We supply a big maker of ready-built radio-control cars and boats, and they want a new standard-size 180 degree digital servo from us, with its bag of horns and mounting bits. It's 200,000 a year. They reopen the price every autumn, so I want the works cost under $3.50 including the bag, with room to shave a few per cent each year. We have moulding, a tool room, a press shop, small turning and gear cutting down to module 0.3, and a board line. Outside we use die casters, sinterers, platers, rubber and spring firms, printers, cable makers and the usual catalogues.

It must drop into their existing trays: cut-out 41 x 20.5 mm, screws on 50 x 10 mm, shaft on the centreline, 10.2 mm from the middle toward the lead end. Keep it within 32 mm below the tray face and 16 mm above it to the top of the bare shaft, and under 45 g without the bag. The shaft end is the 25-tooth, 5.9 mm spline; the lead is 250 mm with the three-way 2.54 mm socket. Their pushrods are 1.2 mm wire, hooked on anywhere from 8 mm or closer out to 22 mm or farther.

At 6 V it has to pull 5.5 kg at 10 mm from the shaft, stalled (0.54 N m), hold 0.18 N m for as long as it's asked, and turn at 273 degrees a second unloaded. Play at the shaft no more than 1.5 degrees. The receiver gives 4.8 to 6 V and pulses of 0.5 to 2.5 ms at 50 to 330 Hz, and must never be asked for more than 1 A, reversing included. Expect dust and vibration; the boats keep it in a dry box. Kids jam these things and walk away, so a held stall mustn't cook it.

**Design reasoning**

Heights count from the underside of the case, x from its middle toward the lead.

**What the pushrod and the receiver ask of the drive**

1. **Load case.** The rating is 0.54 N m. A freshly greased train loses less, and I estimate 0.62 N m, so I size for that. The worst side pull comes from a rod in the innermost horn hole, 7.3 mm out: 620 / 7.3 = 85 N, acting at a height of 42.3.

2. **Motor and ratio.** A three-pole brushed can, 15 mm across and 15 long, stalls at 4 mN m and 0.97 A. A brushless motor would last longer but needs a three-phase drive, which the price aim rules out. Held to 0.77 A it gives 3.2 mN m. With an estimated train efficiency of 0.74, 0.54 N m needs 228:1. The train has 231:1.

3. **Current limit.** Reversed at speed, the motor sees its own voltage on top of the supply: about 11 V / 6.2 ohm = 1.8 A. So the controller watches a shunt and chops at 0.77 A. In a lasting stall it cuts back to a third, and heat in the winding falls from 0.77² x 6.2 = 3.7 W to 0.4 W, plus short retries.

**Fitting 231:1 into a body 20 mm wide**

4. **Motor upright.** Lying down, it would need a crown or bevel stage. Upright, every axis is parallel, every gear is a plain spur and all but the motor pinion drop in from above.

5. **Four stages.** The last mesh carries 620 / 7.61 (base radius, mm) = 81 N, so it gets module 0.6 and a 5.5 mm face. Its 27-tooth wheel is 17.0 mm across and fills the chamber, so that stage gives only 2.7:1. Two more stages would need 9.3:1 each. Even at module 0.3 and with nine teeth on the pinion, that is an 83-tooth wheel, 25 mm across. Three more work: 9:51 and 11:52 at module 0.3, the finest our gear shop cuts, and 10:32 at 0.45.

6. **Stacked wheels.** Gears 1 and 3 share a pin at x = -0.9. Gear 2 turns at x = -10.35, almost over the motor shaft at -9.9. It is therefore a hat standing over a hood that covers the motor pinion, and it lifts its own pinion to the top level.

7. **Moulded gears.** Metal gears would survive more abuse, but the price aim decides for plastic. Glass-filled nylon and glass-filled PBT alternate, so no like pair meshes. I estimate root stresses of at most 78 MPa, 0.7 of the nylon's strength and 0.6 of the PBT's; that is still to be tested. The motor pinion is brass, because it is pressed on a knurled shaft.

8. **Pins.** 81 N in the middle of a 12.2 mm span gives 81 x 12.2 / 4 = 247 N mm. The 35 N on gear 3's wheel, 1 mm from the upper seat, adds about 20, which makes some 800 MPa in a 1.5 mm pin. That calls for hardened steel. Gears 1 to 3 run on the pins in 1.53 mm bores.

**Holding the shaft and knowing where it is**

9. **Two ball bearings, 6 x 10 x 2.5.** With side pull and tooth force together, the upper one carries up to about 163 N and the lower up to about 119 N, against a static rating of about 200 N. A plain bush at the top would rub with 0.2 x 163 x 3 = 98 N mm, a sixth of the output. The lower bearing sits inside the output gear on a hollow post, which saves height. Only the outer rings are pressed; the inner rings slide on 5.99 mm journals, so no press force goes through the balls.

10. **Potentiometer on the output axis.** A magnet and sensor chip would not wear but cost more. The shaft's two flats go straight into the output gear, so gear play stays out of the reading. The 220 degree track covers the hard stops at 97 degrees each way.

**A case that opens on both sides of the gears**

11. **Three pieces.** In a two-piece case the deck would be a further part. Here the middle case carries it: motor and potentiometer enter from below, gears from above. Four 2 x 28 screws clamp all three pieces and reach 4.9 mm into the top case. Lips 0.6 mm high locate the seams and slow the dust.

12. **Ears.** They are 2.3 mm thick, with a blend and a gusset at the root. Their slotted holes take rubber grommets against vibration, and brass eyelets stop the screws from crushing the rubber.

13. **Board and lead.** One 0.8 mm board lies under the motor, with all its parts on the face toward the cover. A small controller times the pulses, reads the potentiometer and works a four-transistor bridge. The motor tags solder straight into it, which saves two wires. The lead leaves through a soft relief squeezed in the end wall.

14. **Four horns.** A disc, a cross, a short arm and a long arm share one hub. Their 1.4 mm holes lie from 7.3 to 24.9 mm out.

**Making it**

- Case pieces: moulded in glass-filled nylon with outer walls of mostly 1.2 to 1.4 mm and half a degree of draft. The top case parts at the underside of the ears.
- Gears: moulded with three pin gates in a ring, to keep them round. On gears 1 to 3 the gates sit in wells 0.3 mm deep, so their stubs clear the neighbours. Bores come from ground core pins corrected on first parts.
- Horns: moulded in unfilled nylon. Strain relief: moulded in TPE with a side core for the wires.
- Motor pinion: turned and hobbed from brass rod. Label: die-cut PET film. Board: glass-epoxy, from our own board line.
- Bought: motor, potentiometer, bearings, pins, screws, wire, plug, grommets, eyelets.

**Putting it together**

1. Push the potentiometer between its ribs from below and screw it down.
2. Press the pinion on the motor, and the motor between its ribs, marked tag toward -y; the wrong way round, the loop runs away.
3. Turn the case up and press in both pins. Drop in gear 1, then gear 2.
4. Press the lower bearing into the output gear and slide that over the post, with the potentiometer backed from below.
5. Add gear 3, whose wheel overlaps the output wheel and so comes last. Grease.
6. Press the upper bearing into the top case and lower it on.
7. Solder the lead, with its relief already on it, and the potentiometer's wires to the board. Fit the board and solder the motor tags, then seat the relief and add cover, screws and label.

For service, the same four screws free the top case and the gears lift out. The motor has to be unsoldered.

**Check against the brief**

- Cut-out, screw pattern, shaft position, spline, lead, plug: met. The body is 40 x 20 in 41 x 20.5, with screws on 50 x 10, the shaft at x = 10.2, 25 teeth on 5.9, 250 mm of lead and three ways at 2.54. The strain relief stands 5 mm out, so the lead end must be tilted in first.
- Depth: met, 28.5 mm from the ears' underside to the screw heads, and about 27 of the 32 below the tray face on grommets. Height: met, 13 mm above the ears' underside and about 14.5 of the 16 above the tray on grommets.
- Mass: met, about 40 g against 45, without the bag.
- Pushrod range: met, 7.3 to 24.9 mm for 8 to 22.
- 0.54 N m: to be tested. 0.0032 x 231 x 0.74 = 0.547, so there is almost no margin.
- 273 degrees a second: to be tested. An estimated 10,500 rpm gives 272 to 273, so there is no margin. If the torque falls short, the current limit must rise, within the 1 A; if the speed does, the ratio must fall and the limit rise to keep the torque. Beyond that the motor must change.
- 0.18 N m held, and a jam left alone: to be tested, at about 0.4 W in the winding.
- 1 A: to be tested for peaks in reversing; the limit is 0.77 A.
- Travel, supply and pulse range: to be tested with the controller's program; the hard stops leave 97 degrees each way.
- Play: not met at the loosest fits, and to be tested. Backlash alone is 0.4 degrees; with float on the pins I estimate 1 at nominal sizes. At their loosest, gear 3's bore and the bearing journals add (0.042 + 0.07) / 7.61 rad = 0.8 degrees; the total of 1.8 misses 1.5, so those limits must be narrowed.
- Dust and vibration: to be tested. The bearings are open, and the shaft has 0.2 mm of gap round it; if dust gets in, they need shields, which makes them 3 mm wide and their seats deeper.
- Cost: not costed; the $3.50 with the bag, and the room for yearly cuts, must be worked out before release. Moulded gears, the brushed motor, the potentiometer and a board with parts on one face serve it.

Weak spots still open: there is no clutch, so a dead stop at full speed can strip teeth. It needs one, or tougher gears, unless the buyer, still to be asked, takes the risk. The second stage is sensitive to bore size, and with every fit at its loosest its teeth may lose overlap in a stall; its bore and pin-seat limits must come down. The bag must change too: it lists three grommets, two eyelets and three mounting screws, and four holes need four of each.

design.py (build123d, millimetres) builds the pieces and their assembly, and ends with product, the parts list, where each made piece names the folder of its shop programs. Its other words: bodies: what moves as one, the first standing still; joins: how the copies of a body hold; joints: a tree, each at 0 in the pose drawn; couples: gears, screws, belts and cables; cables: drawn only; order: each copy with the way it comes from, and how far; show: about six seconds of the product at work; beside: lies by the product; yearly: how many are made in a year; spec: the ratings, loads, sizes and flows of such a product; drives: what moves each axis; tools: tool points with their payload; tolerances: datums, sizes and fits that matter, by piece. Part 1 of 2:

FILE: design.py
"""Standard-size 180 degree hobby servo, 0.54 N m at 6 V, with its horns and mounting fittings."""

from collections import namedtuple
from math import acos, atan, cos, degrees, pi, radians, sin, tan

from build123d import *


# ---- Case. X runs from its middle toward the lead; heights count from its underside.
LENGTH, WIDTH, HEIGHT = 40, 20, 37.5
CORNER = 1.3
DRAFT = 0.5
WALL = 1.2
EDGE = 0.3
LEAD_IN = 0.3
LOWER_SEAM, UPPER_SEAM = 6.8, 23.5
LIP_HEIGHT, LIP_SETBACK, LIP_PLAY, LIP_THICK = 0.6, 0.65, 0.1, 0.65  # stepped lip at both seams, lower than it is thick so that it fills
LIP_INSIDE = LIP_SETBACK + LIP_PLAY + LIP_THICK
RIB, INSIDE_BLEND = 0.9, 0.4

# Case screws, one up each corner
SCREW_X, SCREW_Y = 17.6, 7.6
SCREW_D, SCREW_HEAD_D, SCREW_HEAD_H = 2, 3.8, 1.5
SCREW_LENGTH = 28
SCREW_HOLE, SCREW_PILOT, PILOT_DEPTH = 2.4, 1.7, 7.5
COLUMN_D = 4
HEAD_RECESS_D, HEAD_RECESS_DEPTH = 4.6, 1
STAND = SCREW_HEAD_H - HEAD_RECESS_DEPTH  # the servo stands on the heads
SCREWS = [(x, y) for x in (-SCREW_X, SCREW_X) for y in (-SCREW_Y, SCREW_Y)]

# Ears
EAR_Z, EAR_THICK, EAR_SPAN, EAR_WIDTH, EAR_CORNER, EAR_BLEND, EAR_EDGE = 28, 2.3, 55, 19, 2, 0.6, 0.2
MOUNT_PITCH_X, MOUNT_PITCH_Y, MOUNT_HOLE, MOUNT_SLOT = 50, 10, 4.3, 2.6
GUSSET_THICK, GUSSET_HEIGHT, GUSSET_LENGTH = 1.2, 1.6, 4.8

# Roof: a shoulder that falls to both ends, and two raised decks on it
SHOULDER = [(-LENGTH / 2, 33.6), (-3.7, 35.8), (14.5, 35.8), (LENGTH / 2, 33.1)]
SHOULDER_Z = SHOULDER[1][1]
DECK_Z, DECK_FROM, DECK_TO, DECK_WIDTH = 36.3, -15.7, 18.2, 17.7
DECK_FOOT_Z, DECK_FOOT_FROM, DECK_FOOT_TO, DECK_FOOT_WIDTH = 33.2, -17.9, 19.1, 18.7
DECK_CORNER = 0.8
GROOVE_X, GROOVE_WIDTH, TONGUE_X, TONGUE_R = SHOULDER[1][0], 1.3, -4.1, 3
BOSS_D, BOSS_EDGE, BOSS_BLEND, SHAFT_HOLE = 12.4, 0.5, 0.3, 6.4
LABEL_X, LABEL_LENGTH, LABEL_WIDTH, LABEL_CORNER, LABEL_THICK, LABEL_PLAY = -9.8, 10.2, 16, 0.5, 0.2, 0.1
CEILING_Z, CEILING_FROM, CEILING_TO, CEILING_WIDTH = 34.9, -14.6, 15.6, 15.4

# ---- Gear train: each stage is a pinion and its wheel. Shift, addendum and flank are in modules, thinning in mm.
# A tooth's side runs from the addendum above the shifted pitch circle to the flank below it; the root is one full radius.
# Stalled and freshly greased, the stages carry 2.3, 10, 35 and 80 N. With the root's notch, and one tooth bearing it all, that is at most
# 78 MPa in the filled nylon and 77 in the filled PBT: 0.7 and 0.6 of their strength. Contact ratios are 1.32 or more, tip lands 0.4 module.
Teeth = namedtuple("Teeth", "module count shift addendum flank thinning")
PRESSURE_ANGLE, BACKLASH = 20, 0.04
STAGE_1 = (Teeth(0.3, 9, 0.5, 0.85, 0.82, 0), Teeth(0.3, 51, -0.5, 1.05, 0.6, BACKLASH))  # motor to gear 1
STAGE_2 = (Teeth(0.3, 11, 0.4, 0.8, 0.78, 0), Teeth(0.3, 52, -0.4, 1, 0.5, BACKLASH))  # gear 1 to gear 2
STAGE_3 = (Teeth(0.45, 10, 0.3, 0.9, 0.65, BACKLASH), Teeth(0.45, 32, -0.3, 0.9, 0.55, 0))  # gear 2 to gear 3
STAGE_4 = (Teeth(0.6, 10, 0.3, 0.9, 0.72, BACKLASH), Teeth(0.6, 27, -0.3, 0.95, 0.5, 0))  # gear 3 to output
centres = lambda stage: round(sum(teeth.module * (teeth.count / 2 + teeth.shift) for teeth in stage), 2)
ratio = lambda stage: stage[1].count / stage[0].count
tip_radius = lambda teeth: teeth.module * (teeth.count / 2 + teeth.shift + teeth.addendum)
OUTPUT_X = 10.2
MIDDLE_X = OUTPUT_X - centres(STAGE_4)
FAR_X = MIDDLE_X - centres(STAGE_3)
MOTOR_X = MIDDLE_X - centres(STAGE_1)

# Fits
END_PLAY, WHEEL_GAP = 0.2, 0.4
PIN_D, PIN_CHAMFER, PIN_BOSS_D = 1.5, 0.15, 3.6
# Bores and seats come off ground core pins, corrected on first parts; with the backlash they leave 1 degree of play at the output.
GEAR_BORE, LOWER_PIN_SEAT, UPPER_PIN_SEAT = PIN_D + 0.03, PIN_D - 0.01, PIN_D + 0.005  # running, pressed and snug
BORE_LIMITS, PIN_SEAT_LIMITS, JOURNAL_LIMITS, BEARING_SEAT_LIMITS = [-0.02, 0.042], [-0.032, 0.03], [-0.07, 0.01], [-0.05, 0.045]  # under and over
MIDDLE_PIN_Z, MIDDLE_PIN_LENGTH = 18.8, 16
FAR_PIN_Z, FAR_PIN_LENGTH = 24.1, 11

# The four wheels lie one above the other, from the middle case's sunken deck up
FLOOR_Z, FLOOR_THICK, THRUST_COLLAR = 20.9, 1, 0.3
UNDER_FLOOR_Z = FLOOR_Z - FLOOR_THICK
GEAR_1_FACE, GEAR_2_FACE, OUTPUT_FACE, GEAR_3_FACE = 1.2, 1.5, 5.5, 3
GEAR_1_Z = FLOOR_Z + THRUST_COLLAR
GEAR_2_Z = GEAR_1_Z + GEAR_1_FACE + WHEEL_GAP
GEAR_3_Z = GEAR_2_Z + GEAR_2_FACE + WHEEL_GAP
GEAR_1_HEIGHT = GEAR_3_Z - GEAR_1_Z
GEAR_3_HEIGHT = OUTPUT_FACE + WHEEL_GAP + GEAR_3_FACE
GEAR_2_HEIGHT = GEAR_3_Z + GEAR_3_HEIGHT - GEAR_2_Z
GEAR_3_DISH_D, GEAR_3_DISH_DEPTH = 9, 1
HAT_D, HAT_BORE, HAT_CROWN = 8.8, 6.6, 1.2
HAT_HEIGHT = GEAR_2_HEIGHT - GEAR_3_FACE - WHEEL_GAP
GATES, GEAR_1_GATE_R, GEAR_2_GATE_R, GEAR_3_GATE_R = 3, 2.8, 4.6, 5  # pin gates in a ring
GATE_WELL_D, GATE_WELL_DEPTH = 1.6, 0.3  # the gates' stubs stay clear of what the wheels run past
PINION_Z, PINION_LENGTH, PINION_BORE, PINION_MOUTH = 20.8, 2, 1.45, 0.1
PINION_D = 2 * tip_radius(STAGE_1[0])
HOOD_D, HOOD_BORE, HOOD_CEILING_Z, HOOD_Z, TOWER_Z = 6, 4.2, 23.1, 24.1, 26.8
HOOD_MOUTH_X = FAR_X + 1.5  # gear 1 drops past this flat

# Output gear and its two MR106 ball bearings
BEARING_BORE, BEARING_D, BEARING_WIDTH = 6, 10, 2.5
INNER_RING_D, OUTER_RING_BORE = 7.2, 8.8
BEARING_SEAT = BEARING_D - 0.02  # the outer rings are lightly pressed against a shoulder
JOURNAL_D = BEARING_BORE - 0.01  # both inner rings slide on, so no press goes through the balls
INNER_SHOULDER_D, OUTER_SHOULDER_D, RING_RELIEF = 6.8, 8.8, 0.2
SKIRT_D, SKIRT_HEIGHT = 12.4, 1
OUTPUT_Z = GEAR_3_Z - SKIRT_HEIGHT
LOWER_BEARING_Z, UPPER_BEARING_Z = OUTPUT_Z, 34
POST_TOP = LOWER_BEARING_Z + BEARING_WIDTH - END_PLAY
WHEEL_ROOM_D = 17.5  # in the top case
DISH_D, DISH_DEPTH = 11.2, 1.8  # cored top of the wheel
TRAVEL, STOP_ANGLE = 90, 97  # each way from the middle: the controller's, and the hard stop's
LUG_WIDTH, LUG_REACH, LUG_HEIGHT, STOP_THICK, STOP_FROM = 3, 7, 2.2, 2, 5
SPLINE_TEETH, SPLINE_D, SPLINE_ROOT = 25, 5.9, 5.4  # 25T standard servo spline
SPLINE_GRIP = 0.03  # the horns' sockets are so much smaller across: a thumb's push
SPLINE_Z, SPLINE_TOP, SPLINE_NOSE = HEIGHT + 0.1, 41, 1
RATED_ARM = 10  # the radius at which servos are rated
HORN_PILOT, HORN_PILOT_DEPTH, HORN_PILOT_MOUTH = 1.85, 7.8, 2.8

# Motor: three poles, 6 V, 12,200 rpm, 4 mN m and 0.97 A stalled
MOTOR_D, MOTOR_LENGTH, MOTOR_SHAFT_D, MOTOR_OHMS = 15, 15, 1.5, 6.2
MOTOR_KNURL = (10, 1.55, 1.43)  # ridges, crest and root
MOTOR_BOSS_D, MOTOR_NOSE, MOTOR_TAIL = 4, 0.7, 2.1
MOTOR_COLLAR_D, MOTOR_COLLAR = 6.5, 0.7  # of the nylon end cap: it stands the can off the board
MOTOR_TAG_PITCH, MOTOR_TAG = 11, (1.2, 0.3, 2.6)
MOTOR_PEG_R, MOTOR_PEG_D, MOTOR_PEG_HEIGHT, MOTOR_PEG_HOLE = 5, 1.3, 0.9, 1.5
MOTOR_RIB_Z, MOTOR_CRUSH = 12, 0.05

# Potentiometer
POT_SIDE, POT_HEIGHT, POT_PILOT_D, POT_PILOT_HEIGHT, POT_PLAY = 11, 4.5, 4.5, 1.2, 0.1
POT_SHAFT_D, POT_FLATS, POT_KEY_Z, POT_KEY_LENGTH, POT_SHAFT_HOLE = 3, 1.8, 25.9, 5.5, 3.4  # the flats' shoulder stays clear of the output gear
KEY_PLAY, KEY_RIB_PITCH, KEY_RIB_R, KEY_CRUSH, KEY_GRIP = 0.2, 1.8, 0.15, 0.03, 1  # KEY_GRIP: the length of shaft that the ribs meet
POT_TAG_X, POT_TAG_PITCH, POT_TAG = 4.2, 2.5, (0.3, 1, 2)
POT_RIB_PITCH, POT_CRUSH = 6, 0.02
POT_TRACK = 220  # degrees
POT_BACK_Z = UNDER_FLOOR_Z - POT_HEIGHT
POT_BOSS_D, POT_SCREW_LENGTH, POT_SCREW_FLANGE = 4.4, 5, 6
POT_BOSS_Z = POT_BACK_Z + 0.05  # short, so that the screw's flange lands on the potentiometer first
POT_SCREW_X = OUTPUT_X - POT_SIDE / 2 - POT_BOSS_D / 2 + 0.1

# Board: parts toward the bottom cover, wires on its back
BOARD_FROM, BOARD_TO, BOARD_WIDTH, BOARD_THICK, BOARD_PLAY = -18.4, 17.2, 16.8, 0.8, 0.2
BOARD_NOTCH_X, BOARD_NOTCH_Y, BOARD_NOTCH_R = 15.4, 5.4, 1
BOARD_MOTOR_HOLE, BOARD_TAG_HOLE, BOARD_WIRE_HOLE, BOARD_LEAD_HOLE = 4.4, 1.5, 0.7, 0.8
BOARD_POT_X, BOARD_LEAD_X, BOARD_LEAD_PITCH = 10.6, 14, 1.8
BOARD_BACK_Z = UNDER_FLOOR_Z - MOTOR_LENGTH - MOTOR_COLLAR
BOARD_FACE_Z = BOARD_BACK_Z - BOARD_THICK
PARTITION_X = MOTOR_X + MOTOR_D / 2 + WALL / 2 - 0.1
LEDGE_XS, UPPER_LEDGE_Y, LOWER_LEDGE_Y = (PARTITION_X, OUTPUT_X - POT_RIB_PITCH / 2), 6, 7.5

# Lead, strain relief and plug
WIRE_D, LEAD_Z = 1.3, 5.15
POT_WIRE_D, POT_WIRE_BEND, POT_LOOP_X = 0.8, 2.5, 4
RELIEF_LENGTH, RELIEF_ROOT, RELIEF_TIP = 5, (6.2, 3.9), (5.6, 3.3)
NOTCH = (5.6, 2 * (LOWER_SEAM - LEAD_Z))
RELIEF_NECK = (NOTCH[0] + 0.3, NOTCH[1] + 0.4)  # the notch squeezes its wall by a sixth, onto the lead
RELIEF_FLANGE, RELIEF_FLANGE_THICK = (7.4, 4.5), 1
PLUG_PITCH, PLUG_LENGTH, PLUG_WIDTH, PLUG_THICK = 2.54, 14, 7.9, 2.7  # JR servo plug
PLUG_ENTRY = 3  # to the crimps

# ---- Horns, drawn hub up
HORN_THICK, HORN_HOLE, HUB_D, HUB_EDGE, HUB_BLEND = 2.2, 1.4, 8.9, 0.6, 0.5
HORN_EDGE, EJECTOR_D, EJECTOR_DEPTH = 0.2, 3.4, 0.1
SOCKET_DEPTH, HUB_FLOOR, HORN_SCREW_HOLE, HORN_RECESS_D = 3.1, 1.2, 2.5, 5.4
DISC_D, DISC_HEIGHT, DISC_ROW_R, DISC_ROW_PITCH = 21, 5.5, 7.3, 3.5
ARM_HORN_HEIGHT, ARM_FIRST_HOLE, ARM_PITCH, ARM_HOLES = 5.1, 7.6, 3, 4
CROSS_SPAN, CROSS_TIP_R, CROSS_ARM_WIDTH, CROSS_WIDEST_AT, CROSS_BLEND = 37, 1.9, 7.6, 8, 2
SHORT_SPAN, SHORT_TIP_R, SHORT_ROOT_WIDTH, SHORT_BOSS_D = 39, 2.7, 10.2, 12.6
LONG_SPAN, LONG_TIP_R, LONG_ROOT_WIDTH, LONG_HEIGHT = 57, 3.6, 12.2, 7.5
LONG_FIRST_HOLE, LONG_PITCH, LONG_HOLES = 11.7, 3.3, 5
LONG_THICK, LONG_BOSS_D, LONG_BOSS_HEIGHT = 2, 11.8, 1.1
LONG_RIB_Y, LONG_RIB_LENGTH, LONG_RIB_HEIGHT, LONG_RIB_THICK = 4.5, 18, 1, 1

# ---- Mounting fittings
GROMMET_D, GROMMET_WAIST, GROMMET_HEIGHT, GROMMET_EDGE = 6.2, 4, 4.8, 0.55
GROMMET_BORE, GROMMET_MOUTH = 2.5, 0.2  # behind its rounded mouth the bore squeezes the eyelet
EYELET_D, EYELET_WALL, EYELET_FLANGE_D, EYELET_FLANGE_H, EYELET_HEIGHT = 2.7, 0.2, 4.8, 0.6, 4.6
FLANGE_D, FLANGE_THICK, PAN_D, PAN_HEIGHT = 4.7, 0.5, 3.6, 1.7
FITTING_SCREW_D, MOUNT_SCREW_LENGTH, MOUNT_SCREW_POINT, HORN_SCREW_LENGTH, BLUNT_POINT = 2.2, 10, 1.8, 8, 0.3

# Where the fittings lie: x, y and heading
DISC_AT, CROSS_AT, SHORT_AT, LONG_AT = (-32.5, -40.6, -6), (-24.4, -71.4, -26.5), (0.4, -47.8, -74), (20.6, -48.8, -68.5)
GROMMETS_AT = [(33.5, -19.5), (40.5, -15.9), (38.2, -24)]
EYELETS_AT = [(55.3, -29.9), (50.1, -38.4)]
MOUNT_SCREWS_AT = [(33.9, -30.8, -45), (40.5, -41.4, -22), (40.1, -46.6, -91)]
HORN_SCREW_AT = (42.6, -35, 37)
PLUG_AT = (100, 0, 90)  # on a lead of 250
LEAD_SAG = [((32, -0.5, 4.8), (1, -0.15, -0.2)), ((39.5, -2.2, 2.8), (1, -0.15, -0.1)), ((49, -2.4, 3), (1, 0, 0))]  # place and heading
LEAD_TURN_R, LEAD_FOLD_R, LEAD_FOLD_Y = 16, 8, -85

ON_BASE = (Align.CENTER, Align.CENTER, Align.MIN)
SLOPE = tan(radians(DRAFT))


def above(z):
    """A sketch plane at that height, facing up."""
    return Plane.XY.offset(z)


def below(z):
    """A sketch plane at that height, facing down."""
    return Plane(origin=(0, 0, z), x_dir=(1, 0, 0), z_dir=(0, 0, -1))


def polar(r, angle):
    return (r * cos(angle), r * sin(angle))


def drafted(sketch, root_z, tip_z, angle=DRAFT):
    """The sketch extruded from one height to another, narrowing by the draft."""
    root = above(root_z) if tip_z > root_z else below(root_z)
    prisms = []
    for face in sketch.faces():
        with BuildPart() as prism:
            extrude(above(root_z) * face, amount=abs(tip_z - root_z), dir=root.z_dir)
            draft([f for f in prism.faces() if abs(f.normal_at().Z) < 0.5], root, angle)
        prisms.append(prism.solid())
    return prisms


def boss(d, root_z, top_z, angle, edge, blend):
    """A drafted round boss with a rounded top edge, blended into the face that it stands on."""
    top_r, foot_r, sunk_z = d / 2 - (top_z - root_z) * tan(radians(angle)), d / 2 + 1.1 * blend, root_z - blend
    with BuildPart() as part:
        with BuildSketch(Plane.XZ) as section:
            Polygon((0, sunk_z), (foot_r, sunk_z), (foot_r, root_z), (d / 2, root_z), (top_r, top_z), (0, top_z), align=None)
            fillet(section.vertices().sort_by_distance((top_r, top_z))[0], edge)
            fillet(section.vertices().sort_by_distance((d / 2, root_z))[0], blend)
        revolve(axis=Axis.Z)
    return part.part


def case_outline(inset=0):
    with BuildSketch() as outline:
        RectangleRounded(LENGTH - 2 * inset, WIDTH - 2 * inset, max(CORNER - inset, 0.5))
    return outline.sketch


def case_room(inset):
    """The room inside the walls, between the four screw columns."""
    with BuildSketch() as room:
        Rectangle(LENGTH - 2 * inset, WIDTH - 2 * inset)
        for x, y in SCREWS:
            with Locations((x + x / abs(x) * COLUMN_D / 2, y + y / abs(y) * COLUMN_D / 2)):
                RectangleRounded(2 * COLUMN_D, 2 * COLUMN_D, COLUMN_D / 2, mode=Mode.SUBTRACT)
    return room.sketch


def screw_holes():
    with BuildSketch() as holes, Locations(*SCREWS):
        Circle(SCREW_HOLE / 2)
    return holes.sketch


def ring_of(tooth, teeth, first_tooth=0):
    """One tooth's edges, patterned round into a face."""
    with BuildSketch() as outline:
        add(Face(Wire([edge.rotate(Axis.Z, first_tooth + 360 * k / teeth) for k in range(teeth) for edge in tooth])))
    return outline.sketch


def gear_outline(teeth, first_tooth):
    """Involute spur teeth; one tooth points along first_tooth (degrees)."""
    module, count, shift, _, flank, thinning = teeth
    pressure = radians(PRESSURE_ANGLE)
    pitch_r = module * count / 2
    base_r, tip_r = pitch_r * cos(pressure), tip_radius(teeth)
    foot_r = pitch_r + module * (shift - flank)
    start_r = max(base_r, foot_r)
    involute = lambda a: tan(a) - a
    at_base = (pi / 2 + 2 * shift * tan(pressure) - thinning / module) / count + involute(pressure)
    half = lambda r: at_base - involute(acos(min(base_r / r, 1)))
    radii = [start_r + (tip_r - start_r) * (k / 4) ** 1.5 for k in range(5)]
    with BuildLine() as tooth:
        for side in (-1, 1):
            points = [polar(r, side * half(r)) for r in radii]
            ThreePointArc(*points[2:])
            foot = ThreePointArc(*points[:3])
            if foot_r < base_r:
                foot = Line(polar(foot_r, side * at_base), points[0])
        Line(polar(tip_r, -half(tip_r)), polar(tip_r, half(tip_r)))
        TangentArc(foot @ 0, polar(foot_r, 2 * pi / count - half(foot_r)), tangent=-(foot % 0))
    return ring_of(tooth.edges(), count, first_tooth)


def pinion_outline(stage, toward):
    """A pinion with a tooth toward its wheel."""
    return gear_outline(stage[0], toward)


def wheel_outline(stage, toward):
    """A wheel with a gap toward its pinion."""
    return gear_outline(stage[1], toward + 180 / stage[1].count)


def serration(teeth, tip_d, root_d):
    """Rounded ridges round a shaft."""
    quarter, mid_r = pi / teeth / 2, (tip_d + root_d) / 4
    with BuildLine() as tooth:
        ThreePointArc(polar(mid_r, -quarter), polar(tip_d / 2, 0), polar(mid_r, quarter))
        ThreePointArc(polar(mid_r, quarter), polar(root_d / 2, 2 * quarter), polar(mid_r, 3 * quarter))
    return ring_of(tooth.edges(), teeth)


def spline_outline(grip=0):
    """The 25T serration."""
    return serration(SPLINE_TEETH, SPLINE_D - grip, SPLINE_ROOT - grip)


def key_outline(play=0):
    """The potentiometer shaft's two flats."""
    with BuildSketch() as outline:
        Circle((POT_SHAFT_D + play) / 2)
        Rectangle(2 * POT_SHAFT_D, POT_FLATS + play, mode=Mode.INTERSECT)
    return outline.sketch


def pin_hole(d, depth):
    """What is taken out for a gear pin, from the mouth of its lead-in at z = 0."""
    with BuildPart() as hole:
        Cylinder(d / 2, depth, align=ON_BASE)
        Cone((d + LEAD_IN) / 2, d / 2, LEAD_IN, align=ON_BASE)
    return hole.part


def gate_wells(radius):
    """What is taken out round a wheel's pin gates, from its face at z = 0."""
    with BuildPart() as wells, PolarLocations(radius, GATES):
        Cone(GATE_WELL_D / 2, GATE_WELL_D / 2 - 0.1, GATE_WELL_DEPTH, align=ON_BASE)
    return wells.part


def key_pocket(depth):
    """What is taken out for the potentiometer's flats, from the mouth at z = 0.

    They slide in; only at the end two small ramped ribs on each flat take up the play, with a push of about 20 N.
    """
    grip_z = depth - 2 * END_PLAY - LEAD_IN - KEY_GRIP
    ramp = 2 * LEAD_IN
    across = POT_FLATS + 2 * (KEY_RIB_R - KEY_CRUSH)
    with BuildPart() as pocket:
        extrude(key_outline(KEY_PLAY), amount=depth)
        extrude(key_outline(KEY_PLAY + 2 * LEAD_IN), amount=2 * LEAD_IN, taper=30)
        with Locations((0, 0, grip_z)), GridLocations(KEY_RIB_PITCH, across, 2, 2):
            Cylinder(KEY_RIB_R, depth - grip_z, align=ON_BASE, mode=Mode.SUBTRACT)
        with Locations(below(grip_z)), GridLocations(KEY_RIB_PITCH, across, 2, 2):
            Cone(KEY_RIB_R, KEY_RIB_R / 5, ramp, align=ON_BASE, mode=Mode.SUBTRACT)
    return pocket.part


def bearing_seat():
    """What is taken out for a bearing, from the seat's mouth at z = 0; the shoulder meets the outer ring only."""
    with BuildPart() as seat:
        Cylinder(BEARING_SEAT / 2, BEARING_WIDTH, align=ON_BASE)
        Cone((BEARING_D + LEAD_IN) / 2, (BEARING_D - LEAD_IN) / 2, 2 * LEAD_IN, align=ON_BASE)
        Cylinder(OUTER_SHOULDER_D / 2, BEARING_WIDTH + RING_RELIEF, align=ON_BASE)
    return seat.part


def roof_profile(drop=0):
    """All that lies above the shoulder, seen from the side."""
    line = [(x, z - drop) for x, z in SHOULDER]
    run_on = lambda a, b: (a[0] + (a[0] - b[0]) / 5, a[1] + (a[1] - b[1]) / 5)
    first, last = run_on(line[0], line[1]), run_on(line[-1], line[-2])
    with BuildSketch(Plane.XZ) as profile:
        Polygon(first, *line[1:-1], last, (last[0], HEIGHT), (first[0], HEIGHT), align=None)
    return profile.sketch


def make_top_case():
    ear_top = EAR_Z + EAR_THICK
    rebate_z = UPPER_SEAM + LIP_HEIGHT

    with BuildPart() as decks:
        for z, start, end, width in ((DECK_FOOT_Z, DECK_FOOT_FROM, DECK_FOOT_TO, DECK_FOOT_WIDTH), (DECK_Z, DECK_FROM, DECK_TO, DECK_WIDTH)):
            with BuildSketch(above(z)), Locations(((start + end) / 2, 0)):
                Rectangle(end - start, width)
        loft(ruled=True)
        fillet([e for e in decks.edges() if DECK_FOOT_Z + 1 < e.center().Z < DECK_Z - 1], DECK_CORNER)
        fillet(decks.edges().group_by(Axis.Z)[-1], EDGE)

    with BuildPart() as ears:
        with BuildSketch(above(EAR_Z)):
            RectangleRounded(EAR_SPAN, EAR_WIDTH, EAR_CORNER)
        extrude(amount=EAR_THICK)
        fillet(ears.edges().group_by(Axis.Z)[-1], EAR_EDGE)
        with BuildSketch(above(EAR_Z)):
            with GridLocations(MOUNT_PITCH_X, MOUNT_PITCH_Y, 2, 2):
                Circle(MOUNT_HOLE / 2)
            with GridLocations(EAR_SPAN, MOUNT_PITCH_Y, 2, 2):
                Rectangle(EAR_SPAN - MOUNT_PITCH_X, MOUNT_SLOT)
        extrude(amount=EAR_THICK, mode=Mode.SUBTRACT)

    with BuildPart() as room:
        add(drafted(case_room(WALL), UPPER_SEAM, SHOULDER_Z))
        extrude(roof_profile(WALL), amount=WIDTH, both=True, mode=Mode.SUBTRACT)
        with BuildSketch(above(ear_top)):
            with Locations(((CEILING_FROM + CEILING_TO) / 2, 0)):
                RectangleRounded(CEILING_TO - CEILING_FROM, CEILING_WIDTH, 3)
        extrude(amount=CEILING_Z - ear_top, taper=DRAFT)
        fillet(room.edges().group_by(Axis.Z)[-1], INSIDE_BLEND)

    with BuildPart() as case:
        # Shell, drafted both ways from the underside of the ears
        add(drafted(case_outline(), EAR_Z, DECK_Z))
        extrude(roof_profile(), amount=WIDTH, both=True, mode=Mode.SUBTRACT)
        fillet([e for e in case.edges() if e.bounding_box().min.Z > ear_top and e.length < WIDTH - 0.5 and (abs(e.center().Y) > 1 or abs(e.center().X) > SCREW_X)], EDGE)
        add(drafted(case_outline(), EAR_Z, UPPER_SEAM))

        # Decks, the groove between them, the label's recess and the shaft boss
        add(decks.part)
        with BuildSketch(above(SHOULDER_Z)):
            with Locations((TONGUE_X, 0)):
                Circle(TONGUE_R + GROOVE_WIDTH)
            with Locations((GROOVE_X, 0)):
                Rectangle(WIDTH, WIDTH, align=(Align.MAX, Align.CENTER), mode=Mode.SUBTRACT)
                Rectangle(GROOVE_WIDTH, WIDTH, align=(Align.MIN, Align.CENTER))
            with Locations((TONGUE_X, 0)):
                Circle(TONGUE_R, mode=Mode.SUBTRACT)
        extrude(amount=DECK_Z - SHOULDER_Z, mode=Mode.SUBTRACT)
        with BuildSketch(below(DECK_Z)), Locations((LABEL_X, 0)):
            RectangleRounded(LABEL_LENGTH + 2 * LABEL_PLAY, LABEL_WIDTH + 2 * LABEL_PLAY, LABEL_CORNER + LABEL_PLAY)
        extrude(amount=LABEL_THICK, mode=Mode.SUBTRACT)
        with Locations((OUTPUT_X, 0)):
            add(boss(BOSS_D, DECK_Z, HEIGHT, 4 * DRAFT, BOSS_EDGE, BOSS_BLEND))

        # Ears with their slotted holes, blends and gussets
        add(ears.part)
        with BuildSketch(Plane.XZ):
            with Locations((0, EAR_Z + EAR_THICK / 2)):
                Rectangle(LENGTH + 2 * EAR_BLEND - 0.2, EAR_THICK + 2 * EAR_BLEND)
                with GridLocations(LENGTH + 2 * EAR_BLEND - 0.1, EAR_THICK + 2 * EAR_BLEND + 0.02, 2, 2):
                    Circle(EAR_BLEND, mode=Mode.SUBTRACT)
        extrude(amount=WIDTH / 2 - CORNER - 0.1, both=True)
        with BuildSketch(Plane.XZ), Locations((0, ear_top)):
            Trapezoid(LENGTH + 2 * GUSSET_LENGTH, GUSSET_HEIGHT + 0.1, degrees(atan(GUSSET_HEIGHT / GUSSET_LENGTH)), align=(Align.CENTER, Align.MIN))
        extrude(amount=GUSSET_THICK / 2, both=True)

        # Gear chamber, rebate for the lip and pilots for the case screws
        add(room.part, mode=Mode.SUBTRACT)
        extrude(above(UPPER_SEAM) * case_outline(LIP_SETBACK), amount=rebate_z - UPPER_SEAM, mode=Mode.SUBTRACT)
        with BuildSketch(above(rebate_z)), Locations(*SCREWS):
            Circle(SCREW_PILOT / 2)
        extrude(amount=PILOT_DEPTH, mode=Mode.SUBTRACT)
        with Locations(*[(x, y, rebate_z) for x, y in SCREWS]):
            Cone(SCREW_PILOT / 2 + LEAD_IN, SCREW_PILOT / 2, LEAD_IN, align=ON_BASE, mode=Mode.SUBTRACT)

        # Upper seats of the two gear pins
        train_top = GEAR_3_Z + GEAR_3_HEIGHT
        for x, hub_top, pin_top in ((MIDDLE_X, train_top - GEAR_3_DISH_DEPTH, MIDDLE_PIN_Z + MIDDLE_PIN_LENGTH), (FAR_X, train_top, FAR_PIN_Z + FAR_PIN_LENGTH)):
            mouth = hub_top + END_PLAY
            with Locations((x, 0, mouth)):
                Cylinder(PIN_BOSS_D / 2, CEILING_Z - mouth, align=ON_BASE)
                add(pin_hole(UPPER_PIN_SEAT, pin_top + END_PLAY - mouth), mode=Mode.SUBTRACT)

        # Room for the output wheel, and the limits that its lug meets
        stop_z = GEAR_3_Z + OUTPUT_FACE + WHEEL_GAP
        with Locations((OUTPUT_X, 0, rebate_z)):
            Cylinder(WHEEL_ROOM_D / 2, stop_z - rebate_z, align=ON_BASE, mode=Mode.SUBTRACT)
        with BuildSketch(above(stop_z)):
            for side in (-1, 1):
                with Locations(Location((OUTPUT_X, 0), side * STOP_ANGLE)), Locations((STOP_FROM, side * (LUG_WIDTH + STOP_THICK) / 2)):
                    Rectangle(WIDTH / 2 - STOP_FROM - WALL / 2, STOP_THICK, align=(Align.MIN, Align.CENTER))
        extrude(amount=CEILING_Z - stop_z)

        # Seat of the upper bearing
        with Locations((OUTPUT_X, 0, UPPER_BEARING_Z)):
            Cylinder(BOSS_D / 2, CEILING_Z - UPPER_BEARING_Z, align=ON_BASE)
            add(bearing_seat(), mode=Mode.SUBTRACT)
            Cylinder(SHAFT_HOLE / 2, HEIGHT - UPPER_BEARING_Z, align=ON_BASE, mode=Mode.SUBTRACT)
    return case.part


def make_middle_case():
    rebate_z = LOWER_SEAM + LIP_HEIGHT
    lip_top = UPPER_SEAM + LIP_HEIGHT
    in_wall = WIDTH / 2 - WALL / 2  # ribs end inside the side walls
    with BuildPart() as case:
        # Shell, and the rebate for the cover's lip, which leaves a tongue over the strain relief
        add(drafted(case_outline(), LOWER_SEAM, UPPER_SEAM))
        add(drafted(case_room(WALL), LOWER_SEAM, UNDER_FLOOR_Z), mode=Mode.SUBTRACT)
        fillet(case.edges().filter_by_position(Axis.Z, UNDER_FLOOR_Z - 0.01, UNDER_FLOOR_Z + 0.01), INSIDE_BLEND)
        with BuildSketch(above(LOWER_SEAM)):
            add(case_outline(LIP_SETBACK))
            with Locations((LENGTH / 2, 0)):
                Rectangle(4 * WALL, NOTCH[0] - 4 * LIP_PLAY, mode=Mode.SUBTRACT)
        extrude(amount=LIP_HEIGHT, mode=Mode.SUBTRACT)

        # Lip, sunken deck, and the ribs that brace the bearing's post
        extrude(above(UPPER_SEAM) * case_outline(LIP_SETBACK + LIP_PLAY), amount=LIP_HEIGHT)
        chamfer(case.edges().group_by(Axis.Z)[-1], LEAD_IN / 2)
        add(drafted(case_room(LIP_INSIDE), lip_top, FLOOR_Z), mode=Mode.SUBTRACT)
        fillet(case.edges().filter_by_position(Axis.Z, FLOOR_Z - 0.01, FLOOR_Z + 0.01), THRUST_COLLAR)
        with BuildSketch(above(FLOOR_Z)), Locations((OUTPUT_X, 0)):
            Rectangle(RIB, 2 * in_wall)
            Rectangle(LENGTH / 2 - WALL / 2 - OUTPUT_X, RIB, align=(Align.MIN, Align.CENTER))
        extrude(amount=UPPER_SEAM - THRUST_COLLAR - FLOOR_Z)

        # Hollow post of the lower bearing, its foot flattened beside gear 1
        with BuildSketch(above(FLOOR_Z)), Locations((OUTPUT_X, 0)):
            Circle(INNER_SHOULDER_D / 2)
            with Locations((-BEARING_BORE / 2 - 0.05, 0)):
                Rectangle(INNER_SHOULDER_D, INNER_SHOULDER_D, align=(Align.MAX, Align.CENTER), mode=Mode.SUBTRACT)
        extrude(amount=LOWER_BEARING_Z - FLOOR_Z)
        with Locations((OUTPUT_X, 0, LOWER_BEARING_Z)):
            Cylinder(JOURNAL_D / 2, POST_TOP - LOWER_BEARING_Z, align=ON_BASE)
            chamfer(case.edges().group_by(Axis.Z)[-1], LEAD_IN)
        with BuildSketch(above(POST_TOP)), Locations((OUTPUT_X, 0)):
            Circle(POT_SHAFT_HOLE / 2)
        extrude(amount=UNDER_FLOOR_Z - POST_TOP, taper=-DRAFT, mode=Mode.SUBTRACT)
        with Locations((OUTPUT_X, 0, UNDER_FLOOR_Z)):
            Cylinder(POT_PILOT_D / 2 + POT_PLAY, POT_PILOT_HEIGHT + END_PLAY, align=ON_BASE, mode=Mode.SUBTRACT)

        # Hood over the motor pinion and the far pin's tower on it, both flat toward gear 1
        for d, foot, top in ((HOOD_D, FLOOR_Z, HOOD_Z), (PIN_BOSS_D, HOOD_Z, TOWER_Z)):
            with BuildSketch(above(foot)):
                with Locations((FAR_X, 0)):
                    Circle(d / 2)
                with Locations((HOOD_MOUTH_X, 0)):
                    Rectangle(d, d, align=(Align.MIN, Align.CENTER), mode=Mode.SUBTRACT)
            extrude(amount=top - foot)
        with Locations((MOTOR_X, 0, UNDER_FLOOR_Z)):
            Cylinder(HOOD_BORE / 2, HOOD_CEILING_Z - UNDER_FLOOR_Z, align=ON_BASE, mode=Mode.SUBTRACT)

        # Under the deck: partition, motor ribs, potentiometer ribs and screw boss
        with BuildSketch(mode=Mode.PRIVATE) as motor_ribs:
            with Locations((PARTITION_X, 0)):
                Rectangle(WALL, 2 * in_wall)
            with Locations((MOTOR_X, 0)):
                Rectangle(WALL, 2 * in_wall)
                Rectangle(LENGTH / 2 - WALL / 2 + MOTOR_X, WALL, align=(Align.MAX, Align.CENTER))
                Circle(MOTOR_D / 2 - 0.2, mode=Mode.SUBTRACT)
        add(drafted(motor_ribs.sketch, UNDER_FLOOR_Z, MOTOR_RIB_Z))
        with BuildSketch(mode=Mode.PRIVATE) as pot_ribs:
            with Locations((OUTPUT_X, 0)), GridLocations(POT_RIB_PITCH, 0, 2, 1):
                Rectangle(RIB, 2 * in_wall)
            with Locations((POT_SCREW_X, 0)):
                Circle(POT_BOSS_D / 2)
            with Locations((MIDDLE_X, 0)):
                Circle(PIN_BOSS_D / 2)
                Rectangle(POT_SCREW_X - MIDDLE_X, 2 * WALL, align=(Align.MIN, Align.CENTER))
            with Locations((PARTITION_X, 0)):
                Rectangle(WALL, WIDTH, align=(Align.MAX, Align.CENTER), mode=Mode.SUBTRACT)
            with Locations((OUTPUT_X, 0)):
                Rectangle(POT_SIDE + 2 * POT_PLAY, POT_SIDE - 2 * POT_PLAY, mode=Mode.SUBTRACT)
        add(drafted(pot_ribs.sketch, UNDER_FLOOR_Z, POT_BOSS_Z))
        with Locations((POT_SCREW_X, 0, POT_BOSS_Z)):
            Cylinder(SCREW_PILOT / 2, FLOOR_Z - POT_BOSS_Z, align=ON_BASE, mode=Mode.SUBTRACT)
            Cone((SCREW_PILOT + LEAD_IN) / 2, SCREW_PILOT / 2, LEAD_IN, align=ON_BASE, mode=Mode.SUBTRACT)

        # Ledges that reach down to the board
        for span, thick, inner_y, root, tip in ((2 * in_wall, WALL + 0.1, UPPER_LEDGE_Y - 0.2, UNDER_FLOOR_Z, rebate_z), (BOARD_WIDTH, RIB + 0.15, UPPER_LEDGE_Y, rebate_z, BOARD_BACK_Z)):
            with BuildSketch(mode=Mode.PRIVATE) as ledges:
                with Locations(*[(x, 0) for x in LEDGE_XS]):
                    Rectangle(thick, span)
                Rectangle(LENGTH, 2 * inner_y, mode=Mode.SUBTRACT)
            add(drafted(ledges.sketch, root, tip))

        # The four ribs grip the potentiometer on both sides of its shaft, so that it can neither turn nor tip
        with BuildSketch(Plane.YZ.offset(OUTPUT_X)):
            with Locations((0, POT_BOSS_Z)):
                Rectangle(POT_SIDE - 2 * POT_CRUSH, UNDER_FLOOR_Z - POT_BOSS_Z, align=(Align.CENTER, Align.MIN))
                Trapezoid(POT_SIDE + 2 * LEAD_IN, 1, 70, align=(Align.CENTER, Align.MIN))
        extrude(amount=POT_RIB_PITCH / 2 + RIB, both=True, mode=Mode.SUBTRACT)

        # The ribs grip the motor's can, and a peg keeps it from turning
        with Locations((MOTOR_X, 0, MOTOR_RIB_Z)):
            Cylinder(MOTOR_D / 2 - MOTOR_CRUSH, UNDER_FLOOR_Z - MOTOR_RIB_Z, align=ON_BASE, mode=Mode.SUBTRACT)
            Cone(MOTOR_D / 2 + LEAD_IN, MOTOR_D / 2 - MOTOR_CRUSH, 1, align=ON_BASE, mode=Mode.SUBTRACT)
        with Locations(below(UNDER_FLOOR_Z)), Locations((MOTOR_X - MOTOR_PEG_R, 0)):
            Cone(MOTOR_PEG_D / 2, MOTOR_PEG_D / 2 - 0.1, MOTOR_PEG_HEIGHT, align=ON_BASE)

        # Thrust collar of gear 1, the two pin seats and the screw holes
        with Locations((MIDDLE_X, 0, FLOOR_Z)):
            Cylinder(PIN_BOSS_D / 2, THRUST_COLLAR, align=ON_BASE)
        for x, seat_z, mouth in ((MIDDLE_X, MIDDLE_PIN_Z, GEAR_1_Z), (FAR_X, FAR_PIN_Z, TOWER_Z)):
            with Locations(below(mouth)), Locations((x, 0)):
                add(pin_hole(LOWER_PIN_SEAT, mouth - seat_z), mode=Mode.SUBTRACT)
        for mouth in (rebate_z, lip_top):
            add(drafted(screw_holes(), mouth, (rebate_z + lip_top) / 2), mode=Mode.SUBTRACT)
    return case.part


def make_bottom_cover():
    lip_top = LOWER_SEAM + LIP_HEIGHT
    with BuildPart() as cover:
        add(drafted(case_outline(), LOWER_SEAM, 0))
        fillet(cover.edges().group_by(Axis.Z)[0], EDGE)

        # Lip, tray and ledges for the board
        extrude(above(LOWER_SEAM) * case_outline(LIP_SETBACK + LIP_PLAY), amount=lip_top - LOWER_SEAM)
        chamfer(cover.edges().group_by(Axis.Z)[-1], LEAD_IN / 2)
        add(drafted(case_room(LIP_INSIDE), lip_top, WALL), mode=Mode.SUBTRACT)
        fillet(cover.edges().filter_by_position(Axis.Z, WALL - 0.01, WALL + 0.01), INSIDE_BLEND)
        with BuildSketch(mode=Mode.PRIVATE) as ledges:
            with Locations(*[(x, 0) for x in (MOTOR_X, *LEDGE_XS)]):
                Rectangle(RIB, WIDTH - WALL)
            Rectangle(LENGTH, 2 * LOWER_LEDGE_Y, mode=Mode.SUBTRACT)
        add(drafted(ledges.sketch, WALL, BOARD_FACE_Z - BOARD_PLAY))

        # Corner recesses for the screw heads, each with a pad behind it
        with BuildSketch(above(WALL / 2)):
            with Locations(*SCREWS):
                Circle(HEAD_RECESS_D / 2 + RIB)
            add(case_outline(WALL / 2), mode=Mode.INTERSECT)
        extrude(amount=HEAD_RECESS_DEPTH + WALL / 2)
        with BuildSketch(mode=Mode.PRIVATE) as recesses:
            for x, y in SCREWS:
                with Locations((x + x / abs(x) * HEAD_RECESS_D / 2, y + y / abs(y) * HEAD_RECESS_D / 2)):
                    RectangleRounded(2 * HEAD_RECESS_D, 2 * HEAD_RECESS_D, HEAD_RECESS_D / 2)
        add(drafted(recesses.sketch, 0, HEAD_RECESS_DEPTH, 15), mode=Mode.SUBTRACT)
        add(drafted(screw_holes(), lip_top, 0), mode=Mode.SUBTRACT)

        # Notch for the strain relief
        with Locations((LENGTH / 2, 0, LOWER_SEAM - NOTCH[1])):
            Box(4 * WALL, NOTCH[0], LOWER_SEAM, align=ON_BASE, mode=Mode.SUBTRACT)
    return cover.part


def make_label():
    with BuildPart() as label:
        with BuildSketch():
            RectangleRounded(LABEL_LENGTH, LABEL_WIDTH, LABEL_CORNER)
        extrude(amount=LABEL_THICK)
    return label.part


def make_motor_pinion():
    with BuildPart() as pinion:
        Cylinder(PINION_D / 2 + 0.005, PINION_LENGTH, align=ON_BASE)
        chamfer(pinion.edges().filter_by(GeomType.CIRCLE), PIN_CHAMFER)
        extrude(pinion_outline(STAGE_1, 0), amount=PINION_LENGTH, mode=Mode.INTERSECT)
        with Locations(below(0)):
            CounterSinkHole(PINION_BORE / 2, PINION_BORE / 2 + PINION_MOUTH, counter_sink_angle=90)
    return pinion.part


def make_gear_1():
    with BuildPart() as gear:
        extrude(wheel_outline(STAGE_1, 180), amount=GEAR_1_FACE, dir=(0, 0, 1))
        extrude(above(GEAR_1_FACE) * pinion_outline(STAGE_2, 180), amount=GEAR_1_HEIGHT - GEAR_1_FACE, dir=(0, 0, 1))
        add(pin_hole(GEAR_BORE, GEAR_1_HEIGHT), mode=Mode.SUBTRACT)
        add(gate_wells(GEAR_1_GATE_R), mode=Mode.SUBTRACT)
    return gear.part


def make_gear_2():  # a hat that stands over the motor's hood
    hub_z = TOWER_Z - GEAR_2_Z
    with BuildPart() as gear:
        extrude(wheel_outline(STAGE_2, 0), amount=GEAR_2_FACE, dir=(0, 0, 1))
        with BuildSketch(above(GEAR_2_FACE)):
            Circle(HAT_D / 2)
        extrude(amount=HAT_HEIGHT - GEAR_2_FACE, taper=2 * DRAFT)
        fillet(gear.edges().group_by(Axis.Z)[-1], 0.8)
        with BuildSketch():
            Circle(HAT_BORE / 2)
        extrude(amount=HAT_HEIGHT - HAT_CROWN, taper=2 * DRAFT, mode=Mode.SUBTRACT)
        with Locations((0, 0, hub_z)):
            Cylinder(PIN_BOSS_D / 2, HAT_HEIGHT - HAT_CROWN - hub_z, align=ON_BASE)
        extrude(above(HAT_HEIGHT) * pinion_outline(STAGE_3, 0), amount=GEAR_2_HEIGHT - HAT_HEIGHT, dir=(0, 0, 1))
        with Locations((0, 0, hub_z)):
            add(pin_hole(GEAR_BORE, GEAR_2_HEIGHT - hub_z), mode=Mode.SUBTRACT)
        add(gate_wells(GEAR_2_GATE_R), mode=Mode.SUBTRACT)
    return gear.part


def make_gear_3():
    wheel_z = GEAR_3_HEIGHT - GEAR_3_FACE
    with BuildPart() as gear:
        extrude(pinion_outline(STAGE_4, 0), amount=wheel_z, dir=(0, 0, 1))
        extrude(above(wheel_z) * wheel_outline(STAGE_3, 180), amount=GEAR_3_FACE, dir=(0, 0, 1))
        with Locations(below(GEAR_3_HEIGHT)):
            Cone(GEAR_3_DISH_D / 2, GEAR_3_DISH_D / 2 - LEAD_IN, GEAR_3_DISH_DEPTH, align=ON_BASE, mode=Mode.SUBTRACT)
            add(gate_wells(GEAR_3_GATE_R), mode=Mode.SUBTRACT)
        add(pin_hole(GEAR_BORE, GEAR_3_HEIGHT), mode=Mode.SUBTRACT)
    return gear.part


def make_output_gear():
    wheel_top = SKIRT_HEIGHT + OUTPUT_FACE
    dish_z = wheel_top - DISH_DEPTH
    journal_z, spline_z, top = UPPER_BEARING_Z - END_PLAY - OUTPUT_Z, SPLINE_Z - OUTPUT_Z, SPLINE_TOP - OUTPUT_Z
    root_z = spline_z - LEAD_IN  # the ridges run into the journal's lead-in

    with BuildPart() as spline:
        with BuildSketch(Plane.XZ) as blank:
            with Locations((0, root_z)):
                Rectangle(SPLINE_D / 2 + 0.05, top - root_z, align=Align.MIN)
            fillet(blank.vertices().group_by(Axis.X)[-1].sort_by(Axis.Y)[-1], SPLINE_NOSE)
        revolve(axis=Axis.Z)
        extrude(above(root_z) * spline_outline(), amount=top - root_z, mode=Mode.INTERSECT)

    with BuildPart() as gear:
        # Skirt, wheel, hub, stop lug and journal
        Cylinder(SKIRT_D / 2, SKIRT_HEIGHT, align=ON_BASE)
        extrude(above(SKIRT_HEIGHT) * wheel_outline(STAGE_4, 180), amount=OUTPUT_FACE, dir=(0, 0, 1))
        with Locations(below(wheel_top)):
            Cone(DISH_D / 2, DISH_D / 2 - LEAD_IN, DISH_DEPTH, align=ON_BASE, mode=Mode.SUBTRACT)
        with Locations((0, 0, dish_z)):
            Cone(INNER_SHOULDER_D / 2 + 0.1, INNER_SHOULDER_D / 2, journal_z - dish_z, align=ON_BASE)
        with BuildSketch(mode=Mode.PRIVATE) as lug:
            Rectangle(LUG_REACH, LUG_WIDTH, align=(Align.MIN, Align.CENTER))
        add(drafted(lug.sketch, dish_z, wheel_top + LUG_HEIGHT))
        with Locations((0, 0, journal_z)):
            Cylinder(JOURNAL_D / 2, spline_z - journal_z, align=ON_BASE)
            chamfer(gear.edges().group_by(Axis.Z)[-1], 2 * LEAD_IN / 3)
        add(spline.part)

        # Pilot for the horn screw
        with Locations(below(top)):
            Cone(HORN_PILOT / 2, HORN_PILOT / 2 - HORN_PILOT_DEPTH * SLOPE, HORN_PILOT_DEPTH, align=ON_BASE, mode=Mode.SUBTRACT)
            Cone(HORN_PILOT_MOUTH / 2, HORN_PILOT / 2 - 0.05, 2 * LEAD_IN, align=ON_BASE, mode=Mode.SUBTRACT)

        # Seat of the lower bearing
        add(bearing_seat(), mode=Mode.SUBTRACT)

        # Key pocket
        key_z = BEARING_WIDTH + RING_RELIEF
        with Locations((0, 0, key_z)):
            add(key_pocket(POT_KEY_Z + POT_KEY_LENGTH + 2 * END_PLAY - OUTPUT_Z - key_z), mode=Mode.SUBTRACT)
    return gear.part


def make_board():  # bare, parts on top
    with BuildPart() as board:
        with BuildSketch() as outline:
            with Locations(((BOARD_FROM + BOARD_TO) / 2, 0)):
                Rectangle(BOARD_TO - BOARD_FROM, BOARD_WIDTH)
            with GridLocations(2 * BOARD_NOTCH_X + WIDTH, 2 * BOARD_NOTCH_Y + WIDTH, 2, 2):
                RectangleRounded(WIDTH, WIDTH, BOARD_NOTCH_R, mode=Mode.SUBTRACT)
            with Locations((MOTOR_X, 0)):
                Circle(BOARD_MOTOR_HOLE / 2, mode=Mode.SUBTRACT)
                with GridLocations(0, MOTOR_TAG_PITCH, 1, 2):
                    Circle(BOARD_TAG_HOLE / 2, mode=Mode.SUBTRACT)
            with Locations((BOARD_POT_X, 0)), GridLocations(0, POT_TAG_PITCH, 1, 3):
                Circle(BOARD_WIRE_HOLE / 2, mode=Mode.SUBTRACT)
            with Locations((BOARD_LEAD_X, 0)), GridLocations(0, BOARD_LEAD_PITCH, 1, 3):
                Circle(BOARD_LEAD_HOLE / 2, mode=Mode.SUBTRACT)
        extrude(amount=BOARD_THICK)
    return board.part


def make_strain_relief():
    """Along X, from the outer face of the case's end wall."""
    neck = LIP_INSIDE + LIP_PLAY
    with BuildPart() as relief:
        for x, size in ((0, RELIEF_ROOT), (RELIEF_LENGTH, RELIEF_TIP)):
            with BuildSketch(Plane.YZ.offset(x)):
                RectangleRounded(*size, EDGE)
        loft(ruled=True)
        Box(neck, *RELIEF_NECK, align=(Align.MAX, Align.CENTER, Align.CENTER))
        with BuildSketch(Plane.YZ.offset(-neck)):
            RectangleRounded(*RELIEF_FLANGE, EDGE)
        extrude(amount=-RELIEF_FLANGE_THICK)
        with BuildSketch(Plane.YZ):
            SlotOverall(3 * WIRE_D, WIRE_D)
        extrude(amount=RELIEF_LENGTH, both=True, mode=Mode.SUBTRACT)
    return relief.part


def horn_hub(base_z, height):
    """The hub that all horns share, standing on the arms."""
    return boss(HUB_D, base_z, height, 2 * DRAFT, HUB_EDGE, HUB_BLEND)


def ejector_rings(radius, count):
    """What the ejector sleeves take out round one hole of each arm."""
    with BuildPart() as rings, Locations(below(HORN_THICK)), PolarLocations(radius, count):
        Cylinder(EJECTOR_D / 2, EJECTOR_DEPTH, align=ON_BASE)
    return rings.part


def horn_bore(height):
    """What is taken out of a hub: spline socket with its lead-in, screw hole and recess for the screw's head."""
    with BuildPart() as bore:
        extrude(above(height - SOCKET_DEPTH) * spline_outline(SPLINE_GRIP), amount=SOCKET_DEPTH)
        with Locations(below(height)):
            Cone(SPLINE_D / 2 + 0.1, SPLINE_ROOT / 2 - 0.05, 0.4, align=ON_BASE)
        Cylinder(HORN_SCREW_HOLE / 2, height, align=ON_BASE)
        Cylinder(HORN_RECESS_D / 2, height - SOCKET_DEPTH - HUB_FLOOR, align=ON_BASE)
    return bore.part

def double_arm(span, tip_r, root_width, widest_at=0):
    """Two tapered arms along X with round tips."""
    tip_x = span / 2 - tip_r
    lean = atan((root_width / 2 - tip_r) / (tip_x - widest_at))
    heel = (tip_x + tip_r * sin(lean), tip_r * cos(lean))
    with BuildSketch() as arm:
        with BuildLine():
            Polyline(*([(0, root_width / 2)] if widest_at else []), (widest_at, root_width / 2), heel)
            ThreePointArc(heel, (span / 2, 0), (heel[0], -heel[1]))
            Polyline((heel[0], -heel[1]), (widest_at, -root_width / 2), *([(0, -root_width / 2)] if widest_at else []))
            mirror(about=Plane.YZ)
        make_face()
    return arm.sketch


def make_disc_horn():
    with BuildPart() as horn:
        with BuildSketch():
            Circle(DISC_D / 2)
            with PolarLocations(DISC_ROW_R, 4), GridLocations(0, DISC_ROW_PITCH, 1, 3):
                Circle(HORN_HOLE / 2, mode=Mode.SUBTRACT)
        extrude(amount=HORN_THICK)
        add(ejector_rings(DISC_ROW_R, 4), mode=Mode.SUBTRACT)
        add(horn_hub(HORN_THICK, DISC_HEIGHT))
        add(horn_bore(DISC_HEIGHT), mode=Mode.SUBTRACT)
    return horn.part


def make_cross_horn():
    with BuildPart() as horn:
        with BuildSketch() as arms:
            with PolarLocations(0, 2, angular_range=180):
                add(double_arm(CROSS_SPAN, CROSS_TIP_R, CROSS_ARM_WIDTH, CROSS_WIDEST_AT))
            fillet([v for v in arms.vertices() if abs(abs(v.X) - abs(v.Y)) < 0.01], CROSS_BLEND)
            for k in range(ARM_HOLES):
                with PolarLocations(ARM_FIRST_HOLE + k * ARM_PITCH, 4):
                    Circle(HORN_HOLE / 2, mode=Mode.SUBTRACT)
        extrude(amount=HORN_THICK, dir=(0, 0, 1))
        add(ejector_rings(ARM_FIRST_HOLE + 2 * ARM_PITCH, 4), mode=Mode.SUBTRACT)
        add(horn_hub(HORN_THICK, ARM_HORN_HEIGHT))
        add(horn_bore(ARM_HORN_HEIGHT), mode=Mode.SUBTRACT)
    return horn.part


def make_short_horn():
    with BuildPart() as horn:
        with BuildSketch():
            add(double_arm(SHORT_SPAN, SHORT_TIP_R, SHORT_ROOT_WIDTH))
            Circle(SHORT_BOSS_D / 2)
            for k in range(ARM_HOLES):
                with PolarLocations(ARM_FIRST_HOLE + k * ARM_PITCH, 2):
                    Circle(HORN_HOLE / 2, mode=Mode.SUBTRACT)
        extrude(amount=HORN_THICK, dir=(0, 0, 1))
        add(ejector_rings(ARM_FIRST_HOLE + ARM_PITCH, 2), mode=Mode.SUBTRACT)
        add(horn_hub(HORN_THICK, ARM_HORN_HEIGHT))
        add(horn_bore(ARM_HORN_HEIGHT), mode=Mode.SUBTRACT)
    return horn.part


def make_long_horn():
    arm_top = LONG_BOSS_HEIGHT + LONG_THICK
    with BuildPart() as horn:
        with BuildSketch(above(LONG_BOSS_HEIGHT)):
            add(double_arm(LONG_SPAN, LONG_TIP_R, LONG_ROOT_WIDTH))
            for k in range(LONG_HOLES):
                with PolarLocations(LONG_FIRST_HOLE + k * LONG_PITCH, 2):
                    Circle(HORN_HOLE / 2, mode=Mode.SUBTRACT)
        extrude(amount=LONG_THICK, dir=(0, 0, 1))
        fillet(horn.edges().group_by(Axis.Z)[-1], HORN_EDGE)
        Cylinder(LONG_BOSS_D / 2, LONG_BOSS_HEIGHT, align=ON_BASE)

        # A bowed rib each side of the hub
        with BuildSketch(Plane.XZ.offset(LONG_RIB_Y), Plane.XZ.offset(-LONG_RIB_Y)):
            with BuildLine():
                bow = ThreePointArc((-LONG_RIB_LENGTH / 2, arm_top), (0, arm_top + LONG_RIB_HEIGHT), (LONG_RIB_LENGTH / 2, arm_top))
                Line(bow @ 1, bow @ 0)
            make_face()
        extrude(amount=LONG_RIB_THICK / 2, both=True)
        add(horn_hub(arm_top, LONG_HEIGHT))
        add(horn_bore(LONG_HEIGHT), mode=Mode.SUBTRACT)
    return horn.part


# ---- Bought parts


def make_grommet():
    with BuildPart() as grommet:
        with BuildSketch(Plane.XZ) as section:
            with Locations((GROMMET_BORE / 2, 0)):
                Rectangle((GROMMET_D - GROMMET_BORE) / 2, GROMMET_HEIGHT, align=Align.MIN)
            with Locations((GROMMET_WAIST / 2, GROMMET_HEIGHT / 2)):
                Rectangle(GROMMET_D, EAR_THICK, align=(Align.MIN, Align.CENTER), mode=Mode.SUBTRACT)
            fillet(section.vertices().group_by(Axis.X)[-1], GROMMET_EDGE)
            fillet(section.vertices().group_by(Axis.X)[0], GROMMET_MOUTH)
        revolve(axis=Axis.Z)
    return grommet.part


def make_eyelet():
    with BuildPart() as eyelet:
        Cylinder(EYELET_FLANGE_D / 2, EYELET_FLANGE_H, align=ON_BASE)
        fillet(eyelet.edges().filter_by(GeomType.CIRCLE), 0.25)
        Cylinder(EYELET_D / 2, EYELET_HEIGHT, align=ON_BASE)
        fillet(eyelet.edges().group_by(Axis.Z)[-1], EYELET_WALL / 2)
        Hole(EYELET_D / 2 - EYELET_WALL)
    return eyelet.part


def screw(d, length, point, head_d, head_h, flange_d=0):
    """A cross-recessed pan head screw for plastics; the head bears on z = 0."""
    with BuildPart() as part:
        Cylinder(head_d / 2, head_h, align=ON_BASE)
        fillet(part.edges().group_by(Axis.Z)[-1], 0.6 * head_h)
        if flange_d:
            Cylinder(flange_d / 2, FLANGE_THICK, align=ON_BASE)
        with BuildSketch(Plane.XZ):
            Polygon((0, 0), (0, -length), (max(d / 2 - point, 0.1), -length), (d / 2, point - length), (d / 2, 0), align=None)
        revolve(axis=Axis.Z)
        with BuildSketch(Plane.XZ, Plane.YZ), Locations((0, head_h)):
            Trapezoid(0.55 * head_d, 0.7 * head_h, 60, rotation=180, align=(Align.CENTER, Align.MIN))
        extrude(amount=0.25, both=True, mode=Mode.SUBTRACT)
    return part.part


def make_case_screw():
    return screw(SCREW_D, SCREW_LENGTH, BLUNT_POINT, SCREW_HEAD_D, SCREW_HEAD_H)


def make_pot_screw():
    return screw(SCREW_D, POT_SCREW_LENGTH, BLUNT_POINT, PAN_D, PAN_HEIGHT, POT_SCREW_FLANGE)


def make_mounting_screw():
    return screw(FITTING_SCREW_D, MOUNT_SCREW_LENGTH, MOUNT_SCREW_POINT, PAN_D, PAN_HEIGHT, FLANGE_D)


def make_horn_screw():
    return screw(FITTING_SCREW_D, HORN_SCREW_LENGTH, BLUNT_POINT, PAN_D, PAN_HEIGHT, FLANGE_D)


def pin(length):
    with BuildPart() as part:
        Cylinder(PIN_D / 2, length, align=ON_BASE)
        chamfer(part.edges().filter_by(GeomType.CIRCLE), PIN_CHAMFER)
    return part.part


def make_middle_pin():
    return pin(MIDDLE_PIN_LENGTH)


def make_far_pin():
    return pin(FAR_PIN_LENGTH)


def make_bearing_inner():  # MR106
    with BuildPart() as ring:
        Cylinder(INNER_RING_D / 2, BEARING_WIDTH, align=ON_BASE)
        Hole(BEARING_BORE / 2)
    return ring.part


def make_bearing_outer():  # MR106; its balls and cage are one band
    with BuildPart() as ring:
        Cylinder(BEARING_D / 2, BEARING_WIDTH, align=ON_BASE)
        Hole(OUTER_RING_BORE / 2)
        with Locations((0, 0, BEARING_WIDTH / 2)):
            Cylinder(OUTER_RING_BORE / 2, BEARING_WIDTH - 1)
        Hole(INNER_RING_D / 2 + 0.03)
    return ring.part


def make_motor():  # front face on z = 0; the steel can and its nylon end cap are one piece
    with BuildPart() as motor:
        with Locations(below(0)):
            Cylinder(MOTOR_D / 2, MOTOR_LENGTH, align=ON_BASE)
        fillet(motor.edges().group_by(Axis.Z)[-1], 0.6)
        Cylinder(MOTOR_BOSS_D / 2, MOTOR_NOSE, align=ON_BASE)
        chamfer(motor.edges().group_by(Axis.Z)[-1], 0.15)
        with Locations(below(-MOTOR_LENGTH)):
            Cylinder(MOTOR_COLLAR_D / 2, MOTOR_COLLAR, align=ON_BASE)
            Cylinder(MOTOR_BOSS_D / 2, MOTOR_TAIL, align=ON_BASE)
            with GridLocations(0, MOTOR_TAG_PITCH, 1, 2):
                Box(*MOTOR_TAG, align=ON_BASE)
        with PolarLocations(MOTOR_PEG_R, 2):
            Hole(MOTOR_PEG_HOLE / 2, MOTOR_PEG_HEIGHT + 0.3)
        Hole(MOTOR_SHAFT_D / 2 + 0.02, MOTOR_LENGTH)
    return motor.part


def make_motor_shaft():
    foot, knurl_z = END_PLAY - MOTOR_LENGTH, PINION_Z - UNDER_FLOOR_Z
    with BuildPart() as shaft:
        with Locations((0, 0, foot)):
            Cylinder(MOTOR_SHAFT_D / 2, knurl_z - foot, align=ON_BASE)
        extrude(above(knurl_z) * serration(*MOTOR_KNURL), amount=PINION_LENGTH, dir=(0, 0, 1))
    return shaft.part
